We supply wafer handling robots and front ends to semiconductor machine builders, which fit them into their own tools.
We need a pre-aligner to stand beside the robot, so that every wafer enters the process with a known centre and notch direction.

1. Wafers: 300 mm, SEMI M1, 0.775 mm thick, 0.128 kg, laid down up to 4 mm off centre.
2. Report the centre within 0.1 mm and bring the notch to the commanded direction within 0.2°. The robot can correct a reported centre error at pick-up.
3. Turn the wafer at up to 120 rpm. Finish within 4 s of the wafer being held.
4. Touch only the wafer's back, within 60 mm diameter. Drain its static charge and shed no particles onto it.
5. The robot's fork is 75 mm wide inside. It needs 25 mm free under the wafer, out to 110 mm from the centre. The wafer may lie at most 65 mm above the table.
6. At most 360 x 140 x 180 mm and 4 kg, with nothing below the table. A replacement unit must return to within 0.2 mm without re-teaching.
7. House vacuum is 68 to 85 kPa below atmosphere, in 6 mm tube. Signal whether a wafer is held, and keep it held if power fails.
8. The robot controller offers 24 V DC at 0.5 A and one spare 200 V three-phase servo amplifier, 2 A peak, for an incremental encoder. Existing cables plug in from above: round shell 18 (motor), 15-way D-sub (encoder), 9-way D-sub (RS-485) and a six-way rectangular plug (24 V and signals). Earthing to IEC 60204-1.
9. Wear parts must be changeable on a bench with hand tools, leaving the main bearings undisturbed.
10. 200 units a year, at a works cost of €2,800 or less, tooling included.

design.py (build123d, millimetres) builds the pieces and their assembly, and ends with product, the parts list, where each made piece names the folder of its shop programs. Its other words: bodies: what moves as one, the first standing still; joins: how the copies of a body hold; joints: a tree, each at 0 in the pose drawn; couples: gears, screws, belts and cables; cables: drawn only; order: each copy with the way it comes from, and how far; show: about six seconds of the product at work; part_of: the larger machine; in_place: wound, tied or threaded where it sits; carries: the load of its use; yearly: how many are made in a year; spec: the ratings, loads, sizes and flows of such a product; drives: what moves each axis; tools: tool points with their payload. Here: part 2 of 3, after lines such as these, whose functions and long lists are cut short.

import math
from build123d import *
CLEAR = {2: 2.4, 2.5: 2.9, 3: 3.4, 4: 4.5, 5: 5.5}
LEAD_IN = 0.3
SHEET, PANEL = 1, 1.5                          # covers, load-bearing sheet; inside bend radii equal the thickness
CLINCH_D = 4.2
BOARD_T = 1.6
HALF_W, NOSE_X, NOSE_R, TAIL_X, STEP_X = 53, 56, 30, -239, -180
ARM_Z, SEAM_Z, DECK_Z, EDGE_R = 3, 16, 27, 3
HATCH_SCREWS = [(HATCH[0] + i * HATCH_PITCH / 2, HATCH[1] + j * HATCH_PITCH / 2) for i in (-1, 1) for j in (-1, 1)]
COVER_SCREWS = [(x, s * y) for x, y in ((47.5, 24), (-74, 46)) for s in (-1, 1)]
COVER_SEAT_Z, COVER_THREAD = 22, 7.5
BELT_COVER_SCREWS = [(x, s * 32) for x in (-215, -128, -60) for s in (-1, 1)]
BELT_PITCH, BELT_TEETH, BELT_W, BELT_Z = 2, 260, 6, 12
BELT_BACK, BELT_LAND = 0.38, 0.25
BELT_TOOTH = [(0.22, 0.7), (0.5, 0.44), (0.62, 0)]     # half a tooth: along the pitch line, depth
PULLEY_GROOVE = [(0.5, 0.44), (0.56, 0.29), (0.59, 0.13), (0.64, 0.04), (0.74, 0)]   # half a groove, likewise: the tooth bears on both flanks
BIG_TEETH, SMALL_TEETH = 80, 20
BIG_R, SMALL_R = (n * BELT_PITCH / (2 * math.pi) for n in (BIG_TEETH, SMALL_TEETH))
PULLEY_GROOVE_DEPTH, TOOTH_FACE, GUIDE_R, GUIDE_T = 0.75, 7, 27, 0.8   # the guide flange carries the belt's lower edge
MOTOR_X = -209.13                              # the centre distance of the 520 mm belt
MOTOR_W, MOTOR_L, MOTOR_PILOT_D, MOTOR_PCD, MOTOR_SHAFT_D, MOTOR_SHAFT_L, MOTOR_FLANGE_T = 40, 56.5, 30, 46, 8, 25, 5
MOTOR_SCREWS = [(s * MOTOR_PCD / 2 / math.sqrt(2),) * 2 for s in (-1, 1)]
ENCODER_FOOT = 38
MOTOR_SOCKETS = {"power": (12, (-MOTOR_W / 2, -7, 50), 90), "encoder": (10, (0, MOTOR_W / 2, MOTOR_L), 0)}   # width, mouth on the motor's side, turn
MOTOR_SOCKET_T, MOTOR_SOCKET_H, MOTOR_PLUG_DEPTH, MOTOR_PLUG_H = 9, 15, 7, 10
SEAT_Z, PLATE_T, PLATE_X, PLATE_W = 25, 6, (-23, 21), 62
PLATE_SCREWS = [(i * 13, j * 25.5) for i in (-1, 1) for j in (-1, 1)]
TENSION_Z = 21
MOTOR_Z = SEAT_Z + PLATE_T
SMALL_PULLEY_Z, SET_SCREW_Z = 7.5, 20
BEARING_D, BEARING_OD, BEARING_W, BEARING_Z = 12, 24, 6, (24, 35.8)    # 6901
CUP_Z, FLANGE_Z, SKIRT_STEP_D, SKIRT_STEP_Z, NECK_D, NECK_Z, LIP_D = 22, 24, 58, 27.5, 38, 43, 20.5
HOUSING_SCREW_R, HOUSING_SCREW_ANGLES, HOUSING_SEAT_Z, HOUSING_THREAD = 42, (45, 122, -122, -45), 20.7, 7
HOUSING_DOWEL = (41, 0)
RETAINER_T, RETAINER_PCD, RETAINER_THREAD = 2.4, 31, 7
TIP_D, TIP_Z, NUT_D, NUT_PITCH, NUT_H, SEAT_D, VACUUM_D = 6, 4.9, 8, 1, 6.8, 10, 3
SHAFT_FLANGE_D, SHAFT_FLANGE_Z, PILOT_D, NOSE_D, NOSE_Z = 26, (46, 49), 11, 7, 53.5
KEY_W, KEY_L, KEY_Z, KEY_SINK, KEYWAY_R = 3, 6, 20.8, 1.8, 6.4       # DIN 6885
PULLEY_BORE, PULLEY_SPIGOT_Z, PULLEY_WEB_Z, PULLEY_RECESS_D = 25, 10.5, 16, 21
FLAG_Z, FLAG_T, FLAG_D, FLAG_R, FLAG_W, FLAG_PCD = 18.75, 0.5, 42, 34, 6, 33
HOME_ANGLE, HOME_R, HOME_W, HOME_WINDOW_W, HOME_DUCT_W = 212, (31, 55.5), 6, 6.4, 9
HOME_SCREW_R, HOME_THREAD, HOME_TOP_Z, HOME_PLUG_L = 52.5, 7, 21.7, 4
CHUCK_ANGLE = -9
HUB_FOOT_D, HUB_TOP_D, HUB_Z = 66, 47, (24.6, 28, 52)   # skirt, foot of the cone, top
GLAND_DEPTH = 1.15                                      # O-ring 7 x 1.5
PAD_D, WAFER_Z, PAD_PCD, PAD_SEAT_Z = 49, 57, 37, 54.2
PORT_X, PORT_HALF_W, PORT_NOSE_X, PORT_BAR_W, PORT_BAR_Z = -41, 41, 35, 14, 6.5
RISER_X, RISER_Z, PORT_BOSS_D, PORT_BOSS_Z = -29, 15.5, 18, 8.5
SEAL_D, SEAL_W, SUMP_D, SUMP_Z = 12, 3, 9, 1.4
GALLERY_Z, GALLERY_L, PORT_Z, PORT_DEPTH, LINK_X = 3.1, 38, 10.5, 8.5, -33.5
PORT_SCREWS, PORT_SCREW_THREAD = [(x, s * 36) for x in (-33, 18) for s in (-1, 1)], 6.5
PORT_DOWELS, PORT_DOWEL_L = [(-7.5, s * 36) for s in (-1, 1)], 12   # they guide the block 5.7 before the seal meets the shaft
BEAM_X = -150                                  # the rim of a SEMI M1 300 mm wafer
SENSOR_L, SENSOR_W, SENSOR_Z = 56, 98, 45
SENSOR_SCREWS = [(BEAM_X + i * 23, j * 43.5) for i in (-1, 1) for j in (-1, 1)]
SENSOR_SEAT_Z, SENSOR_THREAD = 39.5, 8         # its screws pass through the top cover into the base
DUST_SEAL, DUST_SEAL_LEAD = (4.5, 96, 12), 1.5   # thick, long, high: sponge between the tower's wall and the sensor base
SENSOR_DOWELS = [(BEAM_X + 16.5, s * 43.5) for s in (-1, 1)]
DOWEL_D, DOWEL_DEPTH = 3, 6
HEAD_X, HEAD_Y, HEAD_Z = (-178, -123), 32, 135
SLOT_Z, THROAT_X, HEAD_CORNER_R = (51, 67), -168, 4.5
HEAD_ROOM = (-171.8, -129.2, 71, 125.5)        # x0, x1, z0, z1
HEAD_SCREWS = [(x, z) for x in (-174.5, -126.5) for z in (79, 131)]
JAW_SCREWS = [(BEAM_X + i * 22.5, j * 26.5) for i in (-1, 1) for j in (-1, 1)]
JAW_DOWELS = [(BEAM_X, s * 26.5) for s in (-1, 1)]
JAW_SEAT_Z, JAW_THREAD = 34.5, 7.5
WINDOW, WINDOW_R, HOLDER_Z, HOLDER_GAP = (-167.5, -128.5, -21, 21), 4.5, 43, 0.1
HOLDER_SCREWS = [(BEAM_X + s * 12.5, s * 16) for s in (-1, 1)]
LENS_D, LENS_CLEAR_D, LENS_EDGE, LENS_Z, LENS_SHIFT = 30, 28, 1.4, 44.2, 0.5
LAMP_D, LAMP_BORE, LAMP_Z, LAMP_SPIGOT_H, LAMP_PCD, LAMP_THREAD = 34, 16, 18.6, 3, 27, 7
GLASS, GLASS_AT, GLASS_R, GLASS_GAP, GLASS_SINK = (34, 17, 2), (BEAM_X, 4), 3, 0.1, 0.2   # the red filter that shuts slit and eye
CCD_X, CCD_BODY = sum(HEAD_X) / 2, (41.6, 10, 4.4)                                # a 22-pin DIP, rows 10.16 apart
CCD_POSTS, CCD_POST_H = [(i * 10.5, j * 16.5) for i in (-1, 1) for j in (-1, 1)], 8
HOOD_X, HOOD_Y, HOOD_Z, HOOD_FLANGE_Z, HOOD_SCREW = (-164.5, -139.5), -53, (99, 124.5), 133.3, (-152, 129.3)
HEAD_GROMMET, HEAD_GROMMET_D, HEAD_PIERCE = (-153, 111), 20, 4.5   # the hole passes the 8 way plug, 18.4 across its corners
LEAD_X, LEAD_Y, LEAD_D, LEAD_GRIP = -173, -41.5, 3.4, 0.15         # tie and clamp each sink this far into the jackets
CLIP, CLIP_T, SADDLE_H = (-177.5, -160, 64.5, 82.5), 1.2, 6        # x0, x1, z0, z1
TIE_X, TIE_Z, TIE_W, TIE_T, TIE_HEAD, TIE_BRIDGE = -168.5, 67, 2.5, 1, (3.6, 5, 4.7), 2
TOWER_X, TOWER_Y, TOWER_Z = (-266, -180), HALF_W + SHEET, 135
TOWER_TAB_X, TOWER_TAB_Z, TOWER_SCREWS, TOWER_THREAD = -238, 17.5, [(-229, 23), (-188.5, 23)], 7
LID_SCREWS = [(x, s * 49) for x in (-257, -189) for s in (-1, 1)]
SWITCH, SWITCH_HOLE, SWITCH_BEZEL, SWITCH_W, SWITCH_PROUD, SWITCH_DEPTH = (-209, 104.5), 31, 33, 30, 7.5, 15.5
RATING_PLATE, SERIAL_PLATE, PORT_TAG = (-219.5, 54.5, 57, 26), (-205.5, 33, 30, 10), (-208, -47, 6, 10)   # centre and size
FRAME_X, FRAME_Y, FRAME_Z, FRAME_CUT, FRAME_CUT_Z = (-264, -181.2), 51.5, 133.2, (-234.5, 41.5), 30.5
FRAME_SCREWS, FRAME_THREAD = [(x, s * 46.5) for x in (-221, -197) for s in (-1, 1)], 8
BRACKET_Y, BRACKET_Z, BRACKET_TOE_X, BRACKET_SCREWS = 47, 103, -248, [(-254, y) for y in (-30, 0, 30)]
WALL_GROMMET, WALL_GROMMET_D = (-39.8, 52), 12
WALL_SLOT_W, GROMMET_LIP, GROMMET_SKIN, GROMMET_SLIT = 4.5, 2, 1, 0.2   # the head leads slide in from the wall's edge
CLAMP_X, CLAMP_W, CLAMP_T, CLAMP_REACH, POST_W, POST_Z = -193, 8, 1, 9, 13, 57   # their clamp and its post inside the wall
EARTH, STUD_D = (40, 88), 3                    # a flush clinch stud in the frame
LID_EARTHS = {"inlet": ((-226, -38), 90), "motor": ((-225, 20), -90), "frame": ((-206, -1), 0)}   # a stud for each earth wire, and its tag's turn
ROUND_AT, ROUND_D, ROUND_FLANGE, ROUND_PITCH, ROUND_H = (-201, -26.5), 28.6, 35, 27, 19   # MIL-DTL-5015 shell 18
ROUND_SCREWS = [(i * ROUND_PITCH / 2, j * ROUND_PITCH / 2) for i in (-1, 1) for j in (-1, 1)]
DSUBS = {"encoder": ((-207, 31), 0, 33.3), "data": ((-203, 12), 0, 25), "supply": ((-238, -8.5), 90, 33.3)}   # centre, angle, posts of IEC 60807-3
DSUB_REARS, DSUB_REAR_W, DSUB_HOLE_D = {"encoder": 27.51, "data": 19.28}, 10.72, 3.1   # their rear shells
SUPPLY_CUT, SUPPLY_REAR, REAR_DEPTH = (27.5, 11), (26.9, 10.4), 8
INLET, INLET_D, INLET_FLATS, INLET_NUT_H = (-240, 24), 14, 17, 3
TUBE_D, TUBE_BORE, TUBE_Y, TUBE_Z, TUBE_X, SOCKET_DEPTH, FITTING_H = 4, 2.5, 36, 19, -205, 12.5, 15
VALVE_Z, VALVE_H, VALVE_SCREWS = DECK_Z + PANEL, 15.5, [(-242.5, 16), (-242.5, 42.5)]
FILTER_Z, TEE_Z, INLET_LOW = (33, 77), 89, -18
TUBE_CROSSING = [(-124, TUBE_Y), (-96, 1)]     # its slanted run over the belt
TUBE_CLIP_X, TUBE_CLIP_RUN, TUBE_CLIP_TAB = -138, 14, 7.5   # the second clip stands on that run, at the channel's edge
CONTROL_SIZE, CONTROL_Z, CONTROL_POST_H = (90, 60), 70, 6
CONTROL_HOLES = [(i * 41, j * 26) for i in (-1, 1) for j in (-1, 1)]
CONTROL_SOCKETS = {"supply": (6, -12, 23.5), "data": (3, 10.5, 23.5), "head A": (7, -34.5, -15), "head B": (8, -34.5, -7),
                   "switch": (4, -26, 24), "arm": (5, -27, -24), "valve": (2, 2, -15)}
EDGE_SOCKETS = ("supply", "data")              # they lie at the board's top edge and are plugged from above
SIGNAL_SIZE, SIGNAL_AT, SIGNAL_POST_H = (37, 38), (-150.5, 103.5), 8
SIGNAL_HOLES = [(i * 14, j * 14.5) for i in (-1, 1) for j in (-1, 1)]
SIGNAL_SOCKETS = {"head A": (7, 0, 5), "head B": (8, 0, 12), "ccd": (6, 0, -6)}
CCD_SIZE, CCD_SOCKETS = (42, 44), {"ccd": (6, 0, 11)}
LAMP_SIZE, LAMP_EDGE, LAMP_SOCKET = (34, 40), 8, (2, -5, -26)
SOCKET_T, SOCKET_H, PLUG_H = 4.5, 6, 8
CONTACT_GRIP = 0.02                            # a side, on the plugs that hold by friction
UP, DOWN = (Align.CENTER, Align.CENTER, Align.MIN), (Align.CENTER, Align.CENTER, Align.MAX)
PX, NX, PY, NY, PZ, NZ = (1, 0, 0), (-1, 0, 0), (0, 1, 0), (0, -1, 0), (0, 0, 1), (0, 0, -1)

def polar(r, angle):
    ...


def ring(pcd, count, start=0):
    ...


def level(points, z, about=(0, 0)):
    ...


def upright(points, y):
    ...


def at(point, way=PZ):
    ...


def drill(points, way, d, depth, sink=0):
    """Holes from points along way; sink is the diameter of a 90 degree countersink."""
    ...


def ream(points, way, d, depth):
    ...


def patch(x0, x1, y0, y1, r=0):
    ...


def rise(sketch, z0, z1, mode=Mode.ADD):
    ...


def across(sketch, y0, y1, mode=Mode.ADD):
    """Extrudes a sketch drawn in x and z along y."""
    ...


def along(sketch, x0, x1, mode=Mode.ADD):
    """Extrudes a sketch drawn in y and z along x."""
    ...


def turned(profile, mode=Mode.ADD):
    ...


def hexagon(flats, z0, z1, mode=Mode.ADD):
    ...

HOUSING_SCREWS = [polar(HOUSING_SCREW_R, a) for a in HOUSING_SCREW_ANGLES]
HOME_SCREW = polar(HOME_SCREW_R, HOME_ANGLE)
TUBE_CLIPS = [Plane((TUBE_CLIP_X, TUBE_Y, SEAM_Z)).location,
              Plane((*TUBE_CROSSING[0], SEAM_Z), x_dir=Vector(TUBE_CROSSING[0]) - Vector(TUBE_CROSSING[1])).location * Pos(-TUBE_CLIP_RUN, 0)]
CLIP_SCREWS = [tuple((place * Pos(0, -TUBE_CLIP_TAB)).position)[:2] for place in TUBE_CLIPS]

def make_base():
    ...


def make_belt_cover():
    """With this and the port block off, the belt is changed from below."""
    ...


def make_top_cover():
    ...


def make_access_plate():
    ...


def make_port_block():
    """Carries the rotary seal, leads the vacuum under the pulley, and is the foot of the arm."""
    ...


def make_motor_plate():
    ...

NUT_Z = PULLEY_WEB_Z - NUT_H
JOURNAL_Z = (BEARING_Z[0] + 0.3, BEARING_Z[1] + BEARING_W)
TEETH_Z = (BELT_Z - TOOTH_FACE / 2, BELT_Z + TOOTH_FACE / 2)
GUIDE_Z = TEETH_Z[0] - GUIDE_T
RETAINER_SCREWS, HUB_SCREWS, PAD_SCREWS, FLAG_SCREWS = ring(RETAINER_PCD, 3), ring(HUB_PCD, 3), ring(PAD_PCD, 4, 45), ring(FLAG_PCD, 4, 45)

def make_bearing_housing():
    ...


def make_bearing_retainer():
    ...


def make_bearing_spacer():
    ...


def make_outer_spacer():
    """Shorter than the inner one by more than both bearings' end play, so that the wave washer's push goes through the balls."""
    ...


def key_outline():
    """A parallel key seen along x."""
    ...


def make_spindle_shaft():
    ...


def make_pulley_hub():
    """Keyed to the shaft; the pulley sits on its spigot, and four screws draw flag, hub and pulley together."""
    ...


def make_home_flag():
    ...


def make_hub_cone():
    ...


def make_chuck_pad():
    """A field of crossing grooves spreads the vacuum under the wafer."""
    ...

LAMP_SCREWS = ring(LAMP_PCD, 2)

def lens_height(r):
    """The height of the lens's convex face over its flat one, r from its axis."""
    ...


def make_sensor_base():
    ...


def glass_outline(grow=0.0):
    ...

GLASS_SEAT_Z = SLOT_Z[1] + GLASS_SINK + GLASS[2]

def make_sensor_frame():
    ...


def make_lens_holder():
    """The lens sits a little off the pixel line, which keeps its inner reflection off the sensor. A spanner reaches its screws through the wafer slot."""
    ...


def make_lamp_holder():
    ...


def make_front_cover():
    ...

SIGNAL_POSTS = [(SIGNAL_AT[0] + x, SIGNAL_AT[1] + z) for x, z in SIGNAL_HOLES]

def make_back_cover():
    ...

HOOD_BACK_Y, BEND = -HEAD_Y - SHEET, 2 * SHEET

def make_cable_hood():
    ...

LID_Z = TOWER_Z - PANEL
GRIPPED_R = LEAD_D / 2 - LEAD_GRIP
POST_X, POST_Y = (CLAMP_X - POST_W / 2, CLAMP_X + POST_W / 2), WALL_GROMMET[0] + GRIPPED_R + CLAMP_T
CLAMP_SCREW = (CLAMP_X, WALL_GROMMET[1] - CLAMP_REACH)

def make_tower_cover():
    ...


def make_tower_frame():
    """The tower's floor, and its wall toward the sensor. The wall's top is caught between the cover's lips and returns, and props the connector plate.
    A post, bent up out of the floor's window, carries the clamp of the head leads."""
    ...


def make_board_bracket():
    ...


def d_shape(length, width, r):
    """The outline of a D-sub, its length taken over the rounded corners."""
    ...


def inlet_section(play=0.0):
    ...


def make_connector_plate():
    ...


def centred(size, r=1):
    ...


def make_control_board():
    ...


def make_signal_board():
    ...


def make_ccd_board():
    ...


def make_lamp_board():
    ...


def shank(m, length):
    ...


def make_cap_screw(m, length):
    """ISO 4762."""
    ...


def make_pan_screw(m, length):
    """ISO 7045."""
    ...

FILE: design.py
def make_sunk_screw(m, length):
    """ISO 10642."""
    head = 2.24 * m
    with BuildPart() as screw:
        turned([(0, 0), (head / 2, 0), (m / 2, (m - head) / 2), *shank(m, length)])
        hexagon(0.62 * m, -0.44 * m, 0, Mode.SUBTRACT)
    return screw.part


def make_hex_screw(m, length):
    """ISO 4017."""
    with BuildPart() as screw:
        hexagon(2 * m, 0, 0.68 * m)
        turned([(0, 0), (m / 2, 0), *shank(m, length)])
    return screw.part


def make_set_screw(m, length):
    """ISO 4026."""
    with BuildPart() as screw:
        turned([(0, 0), (m / 2, 0), *shank(m, length)])
        hexagon(m / 2, -1.5, 0, Mode.SUBTRACT)
    return screw.part


def make_sleeve(bore, outside, length):
    with BuildPart() as sleeve:
        turned([(bore / 2, 0), (outside / 2, 0), (outside / 2, length), (bore / 2, length)])
    return sleeve.part


def make_nut(m, flats, height):
    with BuildPart() as nut:
        hexagon(flats, 0, height)
        drill([(0, 0, 0)], PZ, m, height)
    return nut.part


def make_dowel(length):
    with BuildPart() as pin:
        turned([(0, 0), (DOWEL_D / 2, 0, 0.3), (DOWEL_D / 2, length, 0.3), (0, length)])
    return pin.part


def make_clinch_nut():
    with BuildPart() as nut:
        turned([(1.5, -0.9), (CLINCH_D / 2, -0.9), (CLINCH_D / 2, 0), (3.15, 0), (3.15, 1.5), (1.5, 1.5)])
    return nut.part


def make_stud():
    with BuildPart() as stud:
        turned([(0, 0), (STUD_D / 2, 0), (STUD_D / 2, 8, 0.35), (0, 8)])
    return stud.part


def make_jack_post():
    with BuildPart() as post:
        hexagon(4.8, 0, 5)
        turned([(0, 0), (1.5, 0), *shank(3, 6)])
        drill([(0, 0, 5)], NZ, 3, 4)
    return post.part


def make_key():
    with BuildPart() as key:
        along(key_outline(), SEAT_D / 2 - KEY_SINK, SEAT_D / 2 - KEY_SINK + KEY_W)
    return key.part


def make_o_ring(bore, cord):
    with BuildPart() as seal:
        Torus((bore + cord) / 2, cord / 2)
    return seal.part


# ======== Bought: drive

def make_inner_ring():
    with BuildPart() as race:
        turned([(BEARING_D / 2, 0, 0.3), (7.9, 0), (7.9, BEARING_W), (BEARING_D / 2, BEARING_W, 0.3)])
    return race.part


def make_outer_ring():
    with BuildPart() as race:   # in one with its balls and shields
        turned([(8, 0.3), (10.1, 0.3), (10.1, 0), (BEARING_OD / 2, 0, 0.3), (BEARING_OD / 2, BEARING_W, 0.3), (10.1, BEARING_W), (10.1, BEARING_W - 0.3), (8, BEARING_W - 0.3)])
    return race.part


def make_wave_washer():
    """At its working height of 1.2; it stands 2 high when free."""
    thickness = 0.3
    wave = (NECK_Z - JOURNAL_Z[1] - thickness) / 2
    rims = [Edge.make_spline([(*polar(r, a), wave + wave * math.cos(math.radians(3 * a))) for a in range(0, 360, 10)], periodic=True) for r in (BEARING_OD / 2 - 2.2, BEARING_OD / 2 - 0.2)]
    with BuildPart() as washer:
        extrude(Face.make_surface_from_curves(*rims), amount=thickness, dir=PZ)
    return washer.part


def make_rotary_seal():
    """Its rubber coat is 0.2 over the bore; the lip opens toward the outside air, which presses it shut."""
    r0, r1 = TIP_D / 2, SEAL_D / 2 + 0.1
    with BuildPart() as seal:
        turned([(r0 + 0.6, 0), (r1, 0, 0.3), (r1, SEAL_W), (r1 - 0.8, SEAL_W), (r1 - 0.8, 1), (r0 + 1.1, 1), (r0 + 0.7, SEAL_W - 0.3), (r0 - 0.04, SEAL_W - 0.3), (r0 - 0.04, 1.6)])
    return seal.part


def motor_section():
    with BuildSketch() as shape:
        Rectangle(MOTOR_W, MOTOR_W)
        with PolarLocations(MOTOR_PCD / 2 + 3, 4, 45):
            SlotOverall(14.6, 8.6, mode=Mode.SUBTRACT)
    return shape.sketch


def motor_socket_place(name):
    """The socket's mouth, with y away from the motor."""
    _, point, turn = MOTOR_SOCKETS[name]
    return Location(point, (0, 0, turn))


def plug_nose(width, play=0.0):
    """Keyed by a notch in one corner."""
    half = width / 2 - 1.2 + play
    with BuildSketch() as shape:
        add(patch(-half, half, 1.2 - play, MOTOR_SOCKET_T - 1.2 + play))
        add(patch(half - 2, width, 0, 3 - play), mode=Mode.SUBTRACT)
    return shape.sketch


def make_motor_socket(name):
    width = MOTOR_SOCKETS[name][0]
    with BuildPart() as socket:
        rise(patch(-width / 2, width / 2, 0, MOTOR_SOCKET_T), -MOTOR_SOCKET_H, 0)
        rise(plug_nose(width, 0.05), -MOTOR_PLUG_DEPTH, 0, Mode.SUBTRACT)
        rise(patch(-2.5, 2.5, MOTOR_SOCKET_T - 0.6, MOTOR_SOCKET_T), -7.5, -5, Mode.SUBTRACT)   # the notch for the plug's latch
    return motor_socket_place(name) * socket.part


def make_motor_plug(name):
    width, y = MOTOR_SOCKETS[name][0], MOTOR_SOCKET_T
    with BuildPart() as plug:
        rise(patch(-width / 2, width / 2, 0.3, y, 1), 0, MOTOR_PLUG_H)
        rise(plug_nose(width), -MOTOR_PLUG_DEPTH, 0)
        with BuildSketch(mode=Mode.PRIVATE) as latch:
            with BuildLine():
                Polyline((y, 6), (y + 1.2, 6), (y + 1.2, -7), (y + 0.3, -7), (y - 0.5, -5.05), (y + 0.3, -5.05), (y + 0.3, 4), (y, 4), close=True)
            make_face()
        along(latch.sketch, -2, 2)
    return plug.part


def make_motor_case():
    with BuildPart() as case:
        rise(centred((MOTOR_W, MOTOR_W), 3), 0, MOTOR_FLANGE_T)
        rise(motor_section(), MOTOR_FLANGE_T, ENCODER_FOOT)
        turned([(0, 0), (MOTOR_PILOT_D / 2 - 0.01, 0), (MOTOR_PILOT_D / 2 - 0.01, -2.5, 0.3), (0, -2.5)])
        add(make_motor_socket("power"))
        drill(level(MOTOR_SCREWS, 0), PZ, 4.3, MOTOR_FLANGE_T)
        drill([(0, 0, -2.5)], PZ, MOTOR_SHAFT_D + 0.1, ENCODER_FOOT - 2)
    return case.part


def make_motor_encoder():
    with BuildPart() as cap:
        rise(motor_section(), ENCODER_FOOT, MOTOR_L)
        add(make_motor_socket("encoder"))
    return cap.part


def make_motor_shaft():
    with BuildPart() as shaft:
        turned([(0, ENCODER_FOOT - 5), (MOTOR_SHAFT_D / 2, ENCODER_FOOT - 5), (MOTOR_SHAFT_D / 2, -MOTOR_SHAFT_L, 0.4), (0, -MOTOR_SHAFT_L)])
        rise(patch(MOTOR_SHAFT_D / 2 - 0.5, MOTOR_SHAFT_D, -3, 3), -MOTOR_SHAFT_L, -6, Mode.SUBTRACT)
    return shaft.part


def pulley_teeth(count):
    """A hobbed 2GT rim: round roots and flanks, and rounded tips."""
    pitch_r = count * BELT_PITCH / (2 * math.pi)
    tooth = [(-u, d) for u, d in PULLEY_GROOVE[::-1]] + [(0, PULLEY_GROOVE_DEPTH)] + PULLEY_GROOVE + [(BELT_PITCH / 2, 0)]
    points = [polar(pitch_r - BELT_LAND - d, math.degrees((k * BELT_PITCH + u) / pitch_r)) for k in range(count) for u, d in tooth]
    with BuildSketch() as shape:
        with BuildLine():
            add([Edge.make_three_point_arc(*arc) for arc in zip(points[::2], points[1::2], points[2::2] + points[:1])])
        make_face()
    return shape.sketch


def make_motor_pulley():
    with BuildPart() as pulley:
        Cylinder(8, 1, align=UP)
        rise(pulley_teeth(SMALL_TEETH), 1, 1 + TOOTH_FACE)
        turned([(0, 1 + TOOTH_FACE), (8, 1 + TOOTH_FACE), (8, 16, 0.3), (0, 16)])
        ream([(0, 0, 16)], NZ, MOTOR_SHAFT_D, 16)
        for way in (PX, PY):
            drill([(0, 0, SET_SCREW_Z - SMALL_PULLEY_Z)], way, 3, 9)
    return pulley.part


def make_chuck_pulley():
    with BuildPart() as pulley:
        rise(pulley_teeth(BIG_TEETH), *TEETH_Z)
        turned([(0, GUIDE_Z), (GUIDE_R, GUIDE_Z), (GUIDE_R, TEETH_Z[0]), (0, TEETH_Z[0])])
        ream([(0, 0, TEETH_Z[1])], NZ, PULLEY_BORE, TOOTH_FACE + GUIDE_T)
        drill(level(FLAG_SCREWS, GUIDE_Z), PZ, 2.5, TOOTH_FACE + GUIDE_T)
    return pulley.part


def belt_point(s, h):
    """The point s along the pitch line from the far side of the chuck pulley, and h outside it."""
    if s > BELT_TEETH * BELT_PITCH / 2:
        x, y = belt_point(BELT_TEETH * BELT_PITCH - s, h)
        return x, -y
    wrap = math.pi / 2 + math.asin((BIG_R - SMALL_R) / -MOTOR_X)
    run = min(max(s - BIG_R * wrap, 0), -MOTOR_X * math.sin(wrap))
    if s <= BIG_R * wrap + run + 1e-9:
        x, y = polar(BIG_R + h, math.degrees((s - run) / BIG_R))
        return x - run * math.sin(wrap), y + run * math.cos(wrap)
    x, y = polar(SMALL_R + h, math.degrees(wrap + (s - BIG_R * wrap - run) / SMALL_R))
    return MOTOR_X + x, y


def make_belt():
    tooth = [(-u, d) for u, d in BELT_TOOTH[::-1]] + BELT_TOOTH
    inside = [belt_point((k * BELT_PITCH + u) % (BELT_TEETH * BELT_PITCH), -BELT_LAND - d) for k in range(BELT_TEETH) for u, d in tooth]
    wrap = 90 + math.degrees(math.asin((BIG_R - SMALL_R) / -MOTOR_X))
    (x0, y0), (x1, y1) = polar(BIG_R + BELT_BACK, wrap), polar(SMALL_R + BELT_BACK, wrap)
    with BuildPart() as belt:
        with BuildLine() as back:
            ThreePointArc((x0, -y0), (BIG_R + BELT_BACK, 0), (x0, y0))
            Line((x0, y0), (MOTOR_X + x1, y1))
            ThreePointArc((MOTOR_X + x1, y1), (MOTOR_X - SMALL_R - BELT_BACK, 0), (MOTOR_X + x1, -y1))
            Line((MOTOR_X + x1, -y1), (x0, -y0))
        extrude(Face(back.wire(), [Wire.make_polygon(inside)]), amount=BELT_W, dir=PZ)
    return belt.part


FORK_Z = FLAG_Z + FLAG_T / 2


def home_plug_nose():
    return patch(HOME_R[1] - 1.2, HOME_R[1], -2, 2)


def make_home_sensor():
    """A photo-interrupter that lies along x, its fork toward the axis and its socket in its tail. The housing's window guides it."""
    with BuildPart() as sensor:
        rise(patch(*HOME_R, -HOME_W / 2, HOME_W / 2, 0.8), SEAM_Z, HOME_TOP_Z)
        rise(patch(0, HOME_SCREW_R - 4, -HOME_W, HOME_W), SEAM_Z, SEAM_Z + 0.3, Mode.SUBTRACT)
        rise(patch(0, FLAG_R + 1.5, -HOME_W, HOME_W), FORK_Z - 1.1, FORK_Z + 1.1, Mode.SUBTRACT)
        rise(home_plug_nose(), FORK_Z - 1, FORK_Z + 1, Mode.SUBTRACT)
        drill([(HOME_SCREW_R, 0, SEAM_Z)], PZ, CLEAR[2.5], HOME_TOP_Z - SEAM_Z)
    return sensor.part


def make_home_plug():
    with BuildPart() as plug:
        rise(patch(HOME_R[1], HOME_R[1] + HOME_PLUG_L, -2.5, 2.5), FORK_Z - 1.6, FORK_Z + 1.6)
        rise(home_plug_nose(), FORK_Z - 1 - CONTACT_GRIP, FORK_Z + 1 + CONTACT_GRIP)
    return plug.part


# ======== Bought: optics

def make_lens():
    with BuildPart() as lens:
        with BuildSketch(Plane.XZ):
            with BuildLine():
                Polyline((0, lens_height(0)), (0, 0), (LENS_D / 2, 0), (LENS_D / 2, LENS_EDGE))
                Spline([(r, lens_height(r)) for r in range(LENS_D // 2, -1, -1)])
            make_face()
        revolve(axis=Axis.Z)
    return lens.part


def make_filter_glass():
    """Passes the lamp's 660 nm. Of 500 lx in the room, 0.3 lx at most reaches a shaded pixel, which 3.8 lx would fill.
    Its red glass stops slanting light, for which the coating's band shifts toward blue."""
    with BuildPart() as glass:
        rise(glass_outline(), GLASS_SEAT_Z - GLASS[2], GLASS_SEAT_Z)
        chamfer(glass.faces().sort_by(Axis.Z)[-1].edges(), LEAD_IN)
    return glass.part


def make_slab(length, width, height, r=0):
    with BuildPart() as slab:
        rise(centred((length, width), r), 0, height)
    return slab.part


# ======== Bought: vacuum

def make_fitting():
    with BuildPart() as fitting:
        turned([(TUBE_BORE / 2, -3.5), (2.5, -3.5, 0.4), (2.5, 0), (3.9, 0), (3.9, FITTING_H - 2, 0.4), (2.8, FITTING_H - 2), (2.8, FITTING_H - 1), (3.7, FITTING_H - 1), (3.7, FITTING_H), (TUBE_BORE / 2, FITTING_H)])
        hexagon(8, 0, 3.5)
        drill([(0, 0, FITTING_H)], NZ, TUBE_D, SOCKET_DEPTH, TUBE_D + 0.6)
        drill([(0, 0, 0)], PZ, TUBE_BORE, FITTING_H)
    return fitting.part


def make_valve_body():
    """Direct-acting poppet valve as it stands without power: supply open to the chuck, vent shut."""
    x, top = INLET[0], VALVE_Z + VALVE_H
    with BuildPart() as body:
        rise(patch(x - 6, x + 6, 12, 46, 1), VALVE_Z, top)
        ports = [(x, INLET[1], top), (x, TUBE_Y, top)]
        drill(ports, NZ, 5, 5)
        drill(ports, NZ, TUBE_BORE, 9)
        drill([(x, INLET[1], top - 7.5)], PY, TUBE_BORE, TUBE_Y - INLET[1])
        drill([(x, 46, top - 6)], NY, 2, 4)
        drill(level(VALVE_SCREWS, VALVE_Z), PZ, 2.5, 6)
    return body.part


def make_valve_coil():
    with BuildPart() as coil:
        rise(patch(INLET[0] - 6, INLET[0] + 6, -8, 12, 1), VALVE_Z + 0.5, VALVE_Z + VALVE_H)
    return coil.part


def make_filter():
    length = FILTER_Z[1] - FILTER_Z[0]
    with BuildPart() as body:
        turned([(TUBE_BORE / 2, 0), (4, 0, 0.4), (4, 9), (5.5, 10), (5.5, length - 10), (4, length - 9), (4, length, 0.4), (TUBE_BORE / 2, length)])
        drill([(0, 0, 0)], PZ, TUBE_D, SOCKET_DEPTH, TUBE_D + 0.6)
        drill([(0, 0, length)], NZ, TUBE_D, SOCKET_DEPTH, TUBE_D + 0.6)
    return body.part


def make_tee():
    with BuildPart() as tee:
        Cylinder(4.3, 2 * FITTING_H)
        with Locations(at((0, 0, 0), PX)):
            Cylinder(4.1, FITTING_H, align=UP)
        for way in (PX, PZ, NZ):
            drill([(0, 0, 0)], way, TUBE_BORE, FITTING_H)
            drill([Vector(way) * FITTING_H], -Vector(way), TUBE_D, SOCKET_DEPTH, TUBE_D + 0.6)
    return tee.part


def make_inlet():
    """A bulkhead union for 6 mm tube outside and 4 mm inside. Its nut is outside, so the connector plate lifts off it."""
    r = INLET_D / 2
    with BuildPart() as inlet:
        turned([(0, INLET_LOW), (4.5, INLET_LOW, 0.4), (4.5, -8), (r, -8, 0.5), (r, 14, 0.8), (r - 1.5, 14), (r - 1.5, 15.5), (r - 0.5, 15.5), (r - 0.5, 23, 1), (0, 23)])
        rise(inlet_section(), INLET_LOW, 23, Mode.INTERSECT)
        hexagon(INLET_FLATS, -PANEL - 4, -PANEL)
        drill([(0, 0, 23)], NZ, 6, 16, 7)
        drill([(0, 0, INLET_LOW)], PZ, TUBE_D, SOCKET_DEPTH, TUBE_D + 0.6)
        drill([(0, 0, 23)], NZ, TUBE_BORE, 23 - INLET_LOW)
    return inlet.part


def make_tube(corners, radius):
    with BuildPart() as tube:
        with BuildLine() as way:
            FilletPolyline(*corners, radius=radius)
        with BuildSketch(Plane(corners[0], z_dir=Vector(corners[1]) - Vector(corners[0]))):
            Circle(TUBE_D / 2)
            Circle(TUBE_BORE / 2, mode=Mode.SUBTRACT)
        sweep(path=way.wire())
    return tube.part


STUB = FITTING_H - SOCKET_DEPTH
SWITCH_BACK_Y = SWITCH_DEPTH - TOWER_Y
TUBE_FOOT_Z = VALVE_Z + VALVE_H + STUB
INLET_TUBE_L, LINK_TUBE_L = TOWER_Z + INLET_LOW + SOCKET_DEPTH - TUBE_FOOT_Z, TEE_Z - STUB - TUBE_FOOT_Z
FILTER_TUBE = [(INLET[0] + STUB, TUBE_Y, TEE_Z), (TUBE_X, TUBE_Y, TEE_Z), (TUBE_X, TUBE_Y, FILTER_Z[1] - SOCKET_DEPTH)]
CHUCK_TUBE = [(TUBE_X, TUBE_Y, FILTER_Z[0] + SOCKET_DEPTH), (TUBE_X, TUBE_Y, TUBE_Z), *level(TUBE_CROSSING, TUBE_Z), (-81, 1, TUBE_Z), (-63, 0, PORT_Z), (PORT_X - STUB, 0, PORT_Z)]
SWITCH_TUBE = [(INLET[0], TUBE_Y, TEE_Z + STUB), (INLET[0], TUBE_Y, 117.5), (SWITCH[0], 12, SWITCH[1]), (SWITCH[0], SWITCH_BACK_Y, SWITCH[1])]


def make_tube_clip():
    r = TUBE_Z - SEAM_Z
    with BuildPart() as clip:
        with Locations(at((0, 0, r), PX)):
            Cylinder(r, 8)
        rise(patch(-4, 4, -TUBE_CLIP_TAB - 4, 0), 0, 2)
        drill([(-4, 0, r)], PX, TUBE_D, 8)
        drill([(0, -TUBE_CLIP_TAB, 0)], PZ, CLEAR[3], 2)
    return clip.part


# The vacuum switch is built with z out of the panel and y upward.
DISPLAY, DISPLAY_Y, KEY_Y, KEY_PITCH, FACE_Z = (24, 16), 3, -10, 8.6, SWITCH_PROUD + 2


def make_switch_case():
    with BuildPart() as case:
        rise(centred((SWITCH_BEZEL, SWITCH_BEZEL), 1.5), 0, SWITCH_PROUD)
        chamfer(case.faces().sort_by(Axis.Z)[-1].edges(), 0.6)
        rise(centred((SWITCH_W - 1, SWITCH_W - 1), 1.5), SWITCH_PROUD, FACE_Z)
        rise(centred((SWITCH_W + 0.6, SWITCH_W + 0.6), 1), -SWITCH_DEPTH, 0)
        with Locations((0, 0, -SWITCH_DEPTH)):
            Cylinder(4.5, SOCKET_DEPTH, align=DOWN)
        with Locations((0, 0, SWITCH_PROUD / 2)), PolarLocations(SWITCH_BEZEL / 2, 4):
            Box(2, 5, 2, mode=Mode.SUBTRACT)
        rise(Pos(0, DISPLAY_Y) * centred(DISPLAY, 0.5), FACE_Z - 0.6, FACE_Z, Mode.SUBTRACT)
        drill([(0, 0, -SWITCH_DEPTH - SOCKET_DEPTH)], PZ, TUBE_D, SOCKET_DEPTH, TUBE_D + 0.6)
        drill([(0, 0, -SWITCH_DEPTH)], PZ, TUBE_BORE, 3)
    return case.part


def make_switch_key(length):
    with BuildPart() as key:
        with BuildSketch():
            SlotOverall(length, 4.2)
        extrude(amount=0.8)
    return key.part


def make_switch_clip():
    with BuildPart() as clip:
        rise(centred((SWITCH_BEZEL + 1.5, SWITCH_BEZEL + 1.5), 1.5), -SHEET - 6, -SHEET)
        rise(centred((SWITCH_W + 0.6, SWITCH_W + 0.6), 1), -SHEET - 6, -SHEET, Mode.SUBTRACT)
    return clip.part


# ======== Bought: connectors and cable fittings

ROUND_FLANGE_T, ROUND_BACK, ROUND_INSERT_Z, ROUND_PIN_D, ROUND_PINS = 3.2, -12, 5, 2.4, ring(12, 5, 90)
CUP_L, BOOT_T, BOOT_OUTLET_Z, BOOT_OUTLET = 6, 1, -19.8, (6.6, 4.4)


def make_round_receptacle():
    r = ROUND_D / 2
    with BuildPart() as shell:
        rise(centred((ROUND_FLANGE, ROUND_FLANGE), 3.5), -ROUND_FLANGE_T, 0)
        turned([(0, ROUND_BACK), (12.5, ROUND_BACK, 0.5), (12.5, 0), (r, 0), (r, ROUND_H, 1.2), (12, ROUND_H, 0.3), (12, ROUND_INSERT_Z), (0, ROUND_INSERT_Z)])
        rise(patch(-1.2, 1.2, 10.8, 12.5), ROUND_INSERT_Z, ROUND_H - 2)
        drill(level(ROUND_SCREWS, 0), NZ, 3.1, ROUND_FLANGE_T)
        drill(level(ROUND_PINS, ROUND_BACK), PZ, ROUND_PIN_D, ROUND_INSERT_Z - ROUND_BACK)
    return shell.part


def make_round_pin():
    with BuildPart() as pin:
        cup = ROUND_BACK - CUP_L
        turned([(0, ROUND_BACK - 1), (1.1, ROUND_BACK - 1), (1.1, cup), (1.6, cup), (1.6, ROUND_BACK), (ROUND_PIN_D / 2, ROUND_BACK), (ROUND_PIN_D / 2, 13, 0.6), (0, 13)])
    return pin.part


def make_receptacle_boot():
    """Shrunk over the cups, one wire in each, once they are inspected: it shrouds the 200 V joints and grips their leads."""
    floor, t = BOOT_OUTLET_Z - BOOT_OUTLET[1] / 2, BOOT_T
    with BuildPart() as boot:
        turned([(0, floor - t), (9 + t, floor - t, 0.6), (9 + t, ROUND_BACK - t), (12.5 + t, ROUND_BACK - t, 0.5), (12.5 + t, -5), (0, -5)])
        with BuildSketch(Plane.XZ.offset(-16)), Locations((0, BOOT_OUTLET_Z)):
            SlotOverall(BOOT_OUTLET[0] + 2 * t, BOOT_OUTLET[1] + 2 * t - 0.4)
        extrude(amount=16)
        turned([(0, floor - 0.1), (9, floor - 0.1), (9, ROUND_BACK), (12.5, ROUND_BACK), (12.5, 0), (0, 0)], Mode.SUBTRACT)
        with BuildSketch(Plane.XZ.offset(-16)), Locations((0, BOOT_OUTLET_Z)):
            SlotOverall(*BOOT_OUTLET)
        extrude(amount=16, mode=Mode.SUBTRACT)
    return boot.part


def panel_flange(name, rear):
    span = DSUBS[name][2]
    rise(centred((span + 5.8, 12.5), 1), 0, 1)
    rise(rear, -REAR_DEPTH, 0)
    drill(level(ring(span, 2), 0), PZ, DSUB_HOLE_D, 1)


def dsub_front(name, grow=0.0):
    return d_shape(DSUBS[name][2] - 8.6 + 2 * grow, 8 + 2 * grow, 2.2 + grow)


def make_dsub_shell(name):
    with BuildPart() as shell:
        panel_flange(name, d_shape(DSUB_REARS[name], DSUB_REAR_W, 2.6))
        rise(dsub_front(name, 0.5), 1, 6.5)
        rise(dsub_front(name), 1, 6.5, Mode.SUBTRACT)
    return shell.part


def make_dsub_insert(name, ways, height):
    with BuildPart() as insert:
        rise(dsub_front(name), 1, height)
        rows = [((k - (n - 1) / 2) * 2.77, y) for n, y in ((ways // 2 + 1, -1.42), (ways // 2, 1.42)) for k in range(n)]
        drill(level(rows, height), NZ, 1.1, 1.5)
    return insert.part


def make_supply_connector():
    span = DSUBS["supply"][2]
    with BuildPart() as body:
        panel_flange("supply", centred(SUPPLY_REAR, 2))
        rise(centred((span - 6.3, 12), 1), 1, 9)
        rise(centred((span - 11, 6.5), 0.5), 4, 9, Mode.SUBTRACT)
    return body.part


def make_socket(ways):
    """JST PH header; its slot keys the plug."""
    with BuildPart() as socket:
        rise(centred((2 * ways + 1.9, SOCKET_T), 0), 0, SOCKET_H)
        rise(centred((2 * ways + 0.9, 3.5), 0), 1.5, SOCKET_H, Mode.SUBTRACT)
        rise(patch(-0.6, 0.6, -3, 0), 2.5, SOCKET_H, Mode.SUBTRACT)
    return socket.part


def make_plug(ways):
    with BuildPart() as plug:
        rise(centred((2 * ways + 0.9, 3.5), 0), 1.5, SOCKET_H)
        rise(centred((2 * ways + 1.8, SOCKET_T), 0), SOCKET_H, PLUG_H)
        rise(patch(-0.5, 0.5, -SOCKET_T / 2, 0), 3, SOCKET_H)
    return plug.part


def lead_pair(grow=0.0):
    """The section of the two head leads, side by side in y."""
    with BuildSketch() as shape:
        SlotOverall(2 * (LEAD_D + grow), LEAD_D + 2 * grow, rotation=90)
    return shape.sketch


def make_grommet(hole, panel, pierce=0.0):
    """Slit to its rim, so that it goes round finished leads; its skin shuts the hole about them."""
    r, lip = hole / 2, GROMMET_LIP
    with BuildPart() as grommet:
        turned([(0, 0), (r - lip, 0), (r - lip, lip, 0.4), (r + lip, lip, 0.7), (r + lip, 0), (r, 0), (r, -panel), (r + lip, -panel), (r + lip, -panel - lip, 0.7),
                (r - lip, -panel - lip, 0.4), (r - lip, -GROMMET_SKIN), (0, -GROMMET_SKIN)])
        rise(Pos(pierce, 0) * lead_pair(), -GROMMET_SKIN, 0, Mode.SUBTRACT)
        rise(patch(pierce, hole, -GROMMET_SLIT / 2, GROMMET_SLIT / 2), -panel - lip, lip, Mode.SUBTRACT)
    return grommet.part


BUNDLE_X, BUNDLE_Y = [TIE_X + s * (LEAD_D - LEAD_GRIP) for s in (-1, 1)], [LEAD_Y + s * GRIPPED_R for s in (-1, 1)]
TUNNEL_Y = BUNDLE_Y[1] + TIE_BRIDGE


def make_cable_clip():
    """A nylon tie mount under the lower screw of the front cover; the tie draws both leads onto its saddle."""
    (x0, x1, z0, z1), back = CLIP, HOOD_BACK_Y
    with BuildPart() as clip:
        across(patch(x0, x1, z0, z1), back - CLIP_T, back)
        rise(patch(x1 - 1.5, x1, back - 3.2, back), z0, z1 - 2.5)
        rise(patch(*BUNDLE_X, BUNDLE_Y[1], back), z0, z0 + SADDLE_H)
        rise(patch(*BUNDLE_X, TUNNEL_Y, TUNNEL_Y + TIE_T + 0.5), TIE_Z - TIE_W / 2 - 0.25, TIE_Z + TIE_W / 2 + 0.25, Mode.SUBTRACT)
        drill(upright(HEAD_SCREWS[:1], back), NY, CLEAR[3], CLIP_T)
    return clip.part


def make_cable_tie():
    """Drawn tight round the leads and the saddle's bridge, with its tail cut flush."""
    (x0, x1), front, (out, length, width) = BUNDLE_X, BUNDLE_Y[0] - TIE_T, TIE_HEAD
    with BuildPart() as tie:
        with BuildSketch(mode=Mode.PRIVATE) as strap:
            add(patch(x0 - TIE_T, x1 + TIE_T, front, TUNNEL_Y + TIE_T))
            fillet(strap.vertices().group_by(Axis.Y)[-1], TIE_T)
            fillet(strap.vertices().group_by(Axis.Y)[0], GRIPPED_R + TIE_T)
            add(patch(x0, x1, LEAD_Y, TUNNEL_Y), mode=Mode.SUBTRACT)
            add(Pos(TIE_X, LEAD_Y) * Rot(Z=90) * lead_pair(-LEAD_GRIP), mode=Mode.SUBTRACT)
        rise(strap.sketch, TIE_Z - TIE_W / 2, TIE_Z + TIE_W / 2)
        rise(patch(x0 - 0.2 - out, x0 - 0.2, front, front + length, 1), TIE_Z - width / 2, TIE_Z + width / 2)
    return tie.part


def make_lead_clamp():
    """A nylon P-clip, drawn shut, with z along the leads and x toward its post. It opens between its legs."""
    back, end = GRIPPED_R + CLAMP_T, -CLAMP_REACH - CLAMP_W / 2
    with BuildPart() as clamp:
        with BuildSketch(mode=Mode.PRIVATE) as band:
            add(lead_pair(CLAMP_T - LEAD_GRIP))
            add(patch(back - 2 * CLAMP_T, back, end, 0))
            add(lead_pair(-LEAD_GRIP), mode=Mode.SUBTRACT)
            add(patch(GRIPPED_R - 0.1, GRIPPED_R, end, 0), mode=Mode.SUBTRACT)
        rise(band.sketch, -CLAMP_W / 2, CLAMP_W / 2)
        drill([(back, -CLAMP_REACH, 0)], NX, CLEAR[3], 2 * CLAMP_T)
    return clamp.part


WASHER_T, TAG_T, TAG_L, TAG_AXIS, LOCK_T, M3_NUT_H = 0.5, 0.8, 15, 1.7, 0.8, 2.4
BLADE_X, BLADE_W, BLADE_Z, PUSH_ON_END = (8, 16), 6.3, 2, 24   # IEC 61210

def make_earth_tag():
    with BuildPart() as tag:   # in one with its sleeve
        Cylinder(2.85, TAG_T, align=UP)
        rise(patch(0, 6, -1.4, 1.4), 0, TAG_T)
        with Locations(at((5, 0, TAG_AXIS), PX)):
            Cylinder(2.15, TAG_L - 5, align=UP)
        drill([(0, 0, 0)], PZ, 3.2, TAG_T)
    return tag.part


def earth_blade():
    return patch(*BLADE_X, -BLADE_W / 2, BLADE_W / 2)


def make_earth_tab():
    with BuildPart() as tab:   # its crank has square corners
        Cylinder(3.5, TAG_T, align=UP)
        rise(patch(0, BLADE_X[0] - 2, -2.5, 2.5), 0, TAG_T)
        rise(patch(BLADE_X[0] - 2 - TAG_T, BLADE_X[0] - 2, -2.5, 2.5), 0, BLADE_Z + TAG_T)
        rise(patch(BLADE_X[0] - 2, BLADE_X[0], -2.5, 2.5), BLADE_Z, BLADE_Z + TAG_T)
        rise(earth_blade(), BLADE_Z, BLADE_Z + TAG_T)
        drill([(0, 0, 0)], PZ, 3.2, TAG_T)
    return tab.part


def make_earth_push_on():
    with BuildPart() as terminal:   # in one with its sleeve
        rise(patch(BLADE_X[0], PUSH_ON_END, -4, 4, 1), BLADE_Z - 1.3, BLADE_Z + TAG_T + 1.3)
        rise(earth_blade(), BLADE_Z + CONTACT_GRIP, BLADE_Z + TAG_T - CONTACT_GRIP, Mode.SUBTRACT)
    return terminal.part


# ======== Places

TURN = Rot(Z=CHUCK_ANGLE)
MOTOR = Pos(MOTOR_X, 0, MOTOR_Z)
PANEL_FACE = Plane((SWITCH[0], -TOWER_Y, SWITCH[1]), x_dir=PX, z_dir=NY).location
CONTROL = Plane((FRAME_X[0] + CONTROL_POST_H, 0, CONTROL_Z), x_dir=PY, z_dir=PX).location
SIGNAL = Plane((SIGNAL_AT[0], HEAD_Y + SHEET - SIGNAL_POST_H, SIGNAL_AT[1]), x_dir=PX, z_dir=NY).location
CCD_TOP_Z = HEAD_ROOM[2] + CCD_POST_H + BOARD_T
CCD = Plane((CCD_X, 0, CCD_TOP_Z), x_dir=PX, z_dir=NZ).location          # parts side down
LAMP = Pos(BEAM_X, 0, LAMP_Z - BOARD_T)
STUDS = [Plane((FRAME_X[1] - PANEL, *EARTH), x_dir=PZ, z_dir=NX).location]
STUDS += [Plane((*point, LID_Z), x_dir=polar(1, turn), z_dir=NZ).location for point, turn in LID_EARTHS.values()]
LYING = Plane((0, 0, SOCKET_T / 2), x_dir=NX, z_dir=PY).location
SOCKETS = {("control", name): (ways, CONTROL * Pos(x, y, BOARD_T) * (LYING if name in EDGE_SOCKETS else Location())) for name, (ways, x, y) in CONTROL_SOCKETS.items()}
SOCKETS |= {("signal", name): (ways, SIGNAL * Pos(x, y, BOARD_T)) for name, (ways, x, y) in SIGNAL_SOCKETS.items()}
SOCKETS |= {("ccd", name): (ways, CCD * Pos(x, y, 0) * Rot(X=180)) for name, (ways, x, y) in CCD_SOCKETS.items()}
SOCKETS["lamp", "lamp"] = (2, LAMP * Plane((*LAMP_SOCKET[1:], BOARD_T + SOCKET_T / 2), x_dir=NY, z_dir=NX).location)
SOCKET_WAYS = sorted({ways for ways, _ in SOCKETS.values()})


def sockets(ways):
    return [place for n, place in SOCKETS.values() if n == ways]


def each(shape, points, way=PZ, on=Location()):
    return [on * at(p, way) * shape for p in points]


def on_leads(x):
    """On the way of the head leads through the tower's wall."""
    return Plane((x, *WALL_GROMMET), x_dir=PY, z_dir=PX).location


def on_front(plate):
    return Plane((plate[0], -TOWER_Y, plate[1]), x_dir=PX, z_dir=NY).location


if __name__ == "__main__":
    pan_3x6, pan_3x8, sunk_8, sunk_6 = make_pan_screw(3, 6), make_pan_screw(3, 8), make_sunk_screw(2.5, 8), make_sunk_screw(2.5, 6)
    m3_nut, clinch_nut = make_nut(3, 5.5, M3_NUT_H), make_clinch_nut()
    short_dowel, fitting, side_key, set_screw, tube_clip = make_dowel(10), make_fitting(), make_switch_key(7), make_set_screw(3, 4), make_tube_clip()
    inner_ring, outer_ring, standoff = make_inner_ring(), make_outer_ring(), make_sleeve(3, CLINCH_D, CONTROL_POST_H)
    socket, plug = ({n: make(n) for n in SOCKET_WAYS} for make in (make_socket, make_plug))
    valve_top, ccd_foot = VALVE_Z + VALVE_H, HEAD_ROOM[2]
    assembly = Compound(children=[
        Location() * make_base(),  # Base-1
        Location() * make_top_cover(),  # Top cover-1
        *each(make_cap_screw(3, 12), level(COVER_SCREWS, COVER_SEAT_Z)),  # Cover screw
        *each(make_dowel(24), level(SENSOR_DOWELS, SEAM_Z - DOWEL_DEPTH)),  # Long dowel
        *each(short_dowel, level([HOUSING_DOWEL], SEAM_Z - DOWEL_DEPTH) + level(JAW_DOWELS, SENSOR_Z - DOWEL_DEPTH)),  # Short dowel
        *each(make_dowel(PORT_DOWEL_L), level(PORT_DOWELS, 0)),  # Port dowel
        Location() * make_belt_cover(),  # Belt cover-1
        *each(sunk_6, level(BELT_COVER_SCREWS, ARM_Z + 0.05), NZ),  # Belt cover screw
        Location() * make_access_plate(),  # Access plate-1
        *each(make_sunk_screw(2, 6), level(HATCH_SCREWS, DECK_Z - 0.06)),  # Access screw
        Location() * make_port_block(),  # Port block-1
        *each(sunk_8, level(PORT_SCREWS, 0.05), NZ),  # Port screw
        at((PORT_X, 0, GALLERY_Z), NX) * make_set_screw(4, 4),  # Gallery plug-1
        at((LINK_X, 0, RISER_Z)) * make_set_screw(3, 3),  # Riser plug-1
        Pos(Z=PORT_BOSS_Z - SEAL_W) * make_rotary_seal(),  # Rotary seal-1
        Pos(MOTOR_X, 0, SEAT_Z) * make_motor_plate(),  # Motor plate-1
        *each(make_sleeve(4.3, 9, 0.8), level(PLATE_SCREWS, 0), on=MOTOR),  # Plate washer
        *each(make_cap_screw(4, 16), level(PLATE_SCREWS, 0.8), on=MOTOR),  # Plate screw
        at((TAIL_X, 0, TENSION_Z), NX) * make_cap_screw(3, 16),  # Tension screw-1
        MOTOR * make_motor_case(),  # Servo motor-1
        MOTOR * make_motor_encoder(),  # Motor encoder-1
        MOTOR * make_motor_shaft(),  # Motor shaft-1
        MOTOR * motor_socket_place("power") * make_motor_plug("power"),  # Motor plug-1
        MOTOR * motor_socket_place("encoder") * make_motor_plug("encoder"),  # Encoder plug-1
        *each(make_cap_screw(4, 10), level(MOTOR_SCREWS, MOTOR_FLANGE_T), on=MOTOR),  # Motor screw
        Pos(MOTOR_X, 0, SMALL_PULLEY_Z) * make_motor_pulley(),  # Motor pulley-1
        at((MOTOR_X + MOTOR_SHAFT_D / 2 + 3.5, 0, SET_SCREW_Z), PX) * set_screw,  # Pulley set screw-1
        at((MOTOR_X, MOTOR_SHAFT_D / 2 + 4, SET_SCREW_Z), PY) * set_screw,  # Pulley set screw-2
        Pos(Z=BELT_Z - BELT_W / 2) * make_belt(),  # Timing belt-1
        Location() * make_bearing_housing(),  # Bearing housing-1
        *each(make_cap_screw(3, 10), level(HOUSING_SCREWS, HOUSING_SEAT_Z)),  # Housing screw
        *[Pos(Z=z) * outer_ring for z in BEARING_Z],  # Bearing outer ring
        *[Pos(Z=z) * inner_ring for z in BEARING_Z],  # Bearing inner ring
        Pos(Z=BEARING_Z[0] + BEARING_W) * make_bearing_spacer(),  # Bearing spacer-1
        Pos(Z=BEARING_Z[0] + BEARING_W) * make_outer_spacer(),  # Outer spacer-1
        Pos(Z=JOURNAL_Z[1]) * make_wave_washer(),  # Wave washer-1
        Pos(Z=NECK_Z) * make_bearing_retainer(),  # Bearing retainer-1
        *each(sunk_8, level(RETAINER_SCREWS, NECK_Z + RETAINER_T - 0.05)),  # Retainer screw
        TURN * make_spindle_shaft(),  # Spindle shaft-1
        TURN * make_key(),  # Key-1
        TURN * make_pulley_hub(),  # Pulley hub-1
        TURN * make_chuck_pulley(),  # Chuck pulley-1
        TURN * Pos(Z=NUT_Z) * make_nut(NUT_D, 13, NUT_H),  # Spindle nut-1
        TURN * Pos(Z=FLAG_Z) * make_home_flag(),  # Home flag-1
        *each(make_pan_screw(2.5, 10), level(FLAG_SCREWS, FLAG_Z + FLAG_T), on=TURN),  # Flag screw
        Rot(Z=HOME_ANGLE) * make_home_sensor(),  # Home sensor-1
        Rot(Z=HOME_ANGLE) * make_home_plug(),  # Home plug-1
        Pos(*HOME_SCREW, HOME_TOP_Z) * make_pan_screw(2.5, 12),  # Home screw-1
        TURN * make_hub_cone(),  # Hub cone-1
        *each(sunk_6, level(HUB_SCREWS, HUB_Z[2] - 0.05), on=TURN),  # Hub screw
        Pos(Z=HUB_Z[2] - GLAND_DEPTH / 2) * make_o_ring(NOSE_D, 1.5),  # Chuck O-ring-1
        TURN * make_chuck_pad(),  # Chuck pad-1
        *each(make_cap_screw(2.5, 6), level(PAD_SCREWS, PAD_SEAT_Z), on=TURN),  # Pad screw
        Pos(FRAME_X[1] + DUST_SEAL[0] / 2, 0, DECK_Z) * make_slab(*DUST_SEAL),  # Dust seal-1
        Location() * make_sensor_base(),  # Sensor base-1
        *each(make_cap_screw(4, 30), level(SENSOR_SCREWS, SENSOR_SEAT_Z)),  # Sensor screw
        Location() * make_sensor_frame(),  # Sensor frame-1
        Location() * make_filter_glass(),  # Filter glass-1
        *each(make_cap_screw(4, 16), level(JAW_SCREWS, JAW_SEAT_Z), NZ),  # Jaw screw
        Location() * make_lens_holder(),  # Lens holder-1
        Pos(BEAM_X, LENS_SHIFT, LENS_Z) * make_lens(),  # Lens-1
        Pos(BEAM_X, LENS_SHIFT, (HOLDER_Z + LENS_Z) / 2) * make_o_ring(27, 1.5),  # Lens O-ring-1
        *each(make_hex_screw(2.5, 12), level(HOLDER_SCREWS, SLOT_Z[0])),  # Holder screw
        Pos(BEAM_X, 0) * make_lamp_holder(),  # Lamp holder-1
        LAMP * make_lamp_board(),  # Lamp board-1
        *each(make_pan_screw(2.5, 16), level(LAMP_SCREWS, 0), NZ, LAMP),  # Lamp screw
        CCD * make_ccd_board(),  # CCD board-1
        CCD * Pos(Z=BOARD_T) * make_slab(*CCD_BODY),  # Line sensor-1
        *each(make_nut(2.5, 5, CCD_POST_H), level(CCD_POSTS, ccd_foot, (CCD_X, 0))),  # CCD standoff
        *each(make_pan_screw(2.5, 5), level(CCD_POSTS, CCD_TOP_Z, (CCD_X, 0))),  # CCD screw
        *each(sunk_8, level(CCD_POSTS, SLOT_Z[1] + 0.05, (CCD_X, 0)), NZ),  # Standoff screw
        Location() * make_back_cover(),  # Back cover-1
        *each(make_sleeve(3, CLINCH_D, SIGNAL_POST_H), upright(SIGNAL_POSTS, HEAD_Y + SHEET), NY),  # Signal standoff
        SIGNAL * make_signal_board(),  # Signal board-1
        *each(pan_3x6, level(SIGNAL_HOLES, BOARD_T), on=SIGNAL),  # Signal screw
        *each(pan_3x6, upright(HEAD_SCREWS, HEAD_Y + SHEET), PY),  # Back screw
        Location() * make_front_cover(),  # Front cover-1
        Plane((HEAD_GROMMET[0], HOOD_BACK_Y, HEAD_GROMMET[1]), x_dir=PX, z_dir=NY).location * make_grommet(HEAD_GROMMET_D, SHEET, HEAD_PIERCE),  # Head grommet-1
        Location() * make_cable_hood(),  # Cable hood-1
        Location() * make_cable_clip(),  # Cable clip-1
        Location() * make_cable_tie(),  # Cable tie-1
        *each(pan_3x6, upright(HEAD_SCREWS[:1], HOOD_BACK_Y - CLIP_T) + upright(HEAD_SCREWS[1:], HOOD_BACK_Y) + upright([HOOD_SCREW], HOOD_BACK_Y - SHEET), NY),  # Front screw
        Location() * make_tower_frame(),  # Tower frame-1
        *each(make_cap_screw(4, 8), level(FRAME_SCREWS, VALVE_Z)),  # Frame screw
        on_leads(FRAME_X[1]) * make_grommet(WALL_GROMMET_D, PANEL),  # Wall grommet-1
        on_leads(CLAMP_X) * make_lead_clamp(),  # Lead clamp-1
        *each(pan_3x6, upright([CLAMP_SCREW], POST_Y - 2 * CLAMP_T), NY),  # Clamp screw
        *[place * Pos(Z=-PANEL) * make_stud() for place in STUDS],  # Earth stud
        *[place * make_sleeve(3.2, 7, WASHER_T) for place in STUDS],  # Earth washer
        STUDS[0] * Pos(Z=WASHER_T) * make_earth_tab(),  # Earth tab-1
        STUDS[0] * Pos(Z=WASHER_T) * make_earth_push_on(),  # Earth push-on-1
        *[place * Pos(Z=WASHER_T) * make_earth_tag() for place in STUDS[1:]],  # Earth tag
        *[place * Pos(Z=WASHER_T + TAG_T) * make_sleeve(3.1, 6.2, LOCK_T) for place in STUDS],  # Earth lock washer
        *[place * Pos(Z=WASHER_T + TAG_T + LOCK_T) * m3_nut for place in STUDS],  # Earth nut
        Location() * make_board_bracket(),  # Board bracket-1
        *each(make_pan_screw(3, 5), level(BRACKET_SCREWS, DECK_Z), NZ),  # Bracket screw
        *each(standoff, level(CONTROL_HOLES, -CONTROL_POST_H), on=CONTROL),  # Control standoff
        CONTROL * make_control_board(),  # Control board-1
        *each(pan_3x6, level(CONTROL_HOLES, BOARD_T), on=CONTROL),  # Control screw
        *[place * socket[2] for place in sockets(2)],  # Socket 2 way
        *[place * plug[2] for place in sockets(2)],  # Plug 2 way
        *[place * socket[3] for place in sockets(3)],  # Socket 3 way
        *[place * plug[3] for place in sockets(3)],  # Plug 3 way
        *[place * socket[4] for place in sockets(4)],  # Socket 4 way
        *[place * plug[4] for place in sockets(4)],  # Plug 4 way
        *[place * socket[5] for place in sockets(5)],  # Socket 5 way
        *[place * plug[5] for place in sockets(5)],  # Plug 5 way
        *[place * socket[6] for place in sockets(6)],  # Socket 6 way
        *[place * plug[6] for place in sockets(6)],  # Plug 6 way
        *[place * socket[7] for place in sockets(7)],  # Socket 7 way
        *[place * plug[7] for place in sockets(7)],  # Plug 7 way
        *[place * socket[8] for place in sockets(8)],  # Socket 8 way
        *[place * plug[8] for place in sockets(8)],  # Plug 8 way
        Location() * make_valve_body(),  # Vacuum valve-1
        Location() * make_valve_coil(),  # Valve coil-1
        *each(make_pan_screw(2.5, 6), level(VALVE_SCREWS, DECK_Z), NZ),  # Valve screw
        *each(fitting, [(*INLET, valve_top), (INLET[0], TUBE_Y, valve_top)]),  # Fitting
        at((PORT_X, 0, PORT_Z), NX) * fitting,  # Fitting-3
        Pos(*INLET, TUBE_FOOT_Z) * make_sleeve(TUBE_BORE, TUBE_D, INLET_TUBE_L),  # Inlet tube-1
        Pos(INLET[0], TUBE_Y, TUBE_FOOT_Z) * make_sleeve(TUBE_BORE, TUBE_D, LINK_TUBE_L),  # Link tube-1
        Location() * make_tube(FILTER_TUBE, 12),  # Filter tube-1
        Pos(TUBE_X, TUBE_Y, FILTER_Z[0]) * make_filter(),  # Filter-1
        Pos(INLET[0], TUBE_Y, TEE_Z) * make_tee(),  # Tee-1
        Location() * make_tube(CHUCK_TUBE, 14),  # Chuck tube-1
        Location() * make_tube(SWITCH_TUBE, 10),  # Switch tube-1
        *[place * tube_clip for place in TUBE_CLIPS],  # Tube clip
        *each(pan_3x8, level(CLIP_SCREWS, SEAM_Z + 2)),  # Clip screw
        Location() * make_tower_cover(),  # Tower cover-1
        *each(clinch_nut, level(LID_SCREWS, LID_Z - SHEET), NZ),  # Clinch nut
        *each(clinch_nut, level(BRACKET_SCREWS, VALVE_Z + PANEL)),  # Clinch nut
        *each(clinch_nut, upright([CLAMP_SCREW], POST_Y + PANEL), PY),  # Clinch nut
        *each(pan_3x6, upright(TOWER_SCREWS, -TOWER_Y), NY),  # Tower screw
        *each(pan_3x6, upright(TOWER_SCREWS, TOWER_Y), PY),  # Tower screw
        PANEL_FACE * make_switch_case(),  # Vacuum switch-1
        PANEL_FACE * Pos(0, DISPLAY_Y, FACE_Z - 0.6) * make_slab(*DISPLAY, 0.6, 0.5),  # Switch display-1
        PANEL_FACE * Pos(0, KEY_Y, FACE_Z) * make_switch_key(9),  # Switch set key-1
        *[PANEL_FACE * Pos(s * KEY_PITCH, KEY_Y, FACE_Z) * side_key for s in (-1, 1)],  # Switch arrow key
        PANEL_FACE * make_switch_clip(),  # Switch clip-1
        on_front(RATING_PLATE) * make_slab(*RATING_PLATE[2:], 0.2, 1),  # Rating plate-1
        on_front(SERIAL_PLATE) * make_slab(*SERIAL_PLATE[2:], 0.2, 1),  # Serial plate-1
        Location() * make_connector_plate(),  # Connector plate-1
        *each(pan_3x6, level(LID_SCREWS, TOWER_Z)),  # Lid screw
        Pos(*PORT_TAG[:2], TOWER_Z) * make_slab(*PORT_TAG[2:], 0.2, 0.5),  # Port tag-1
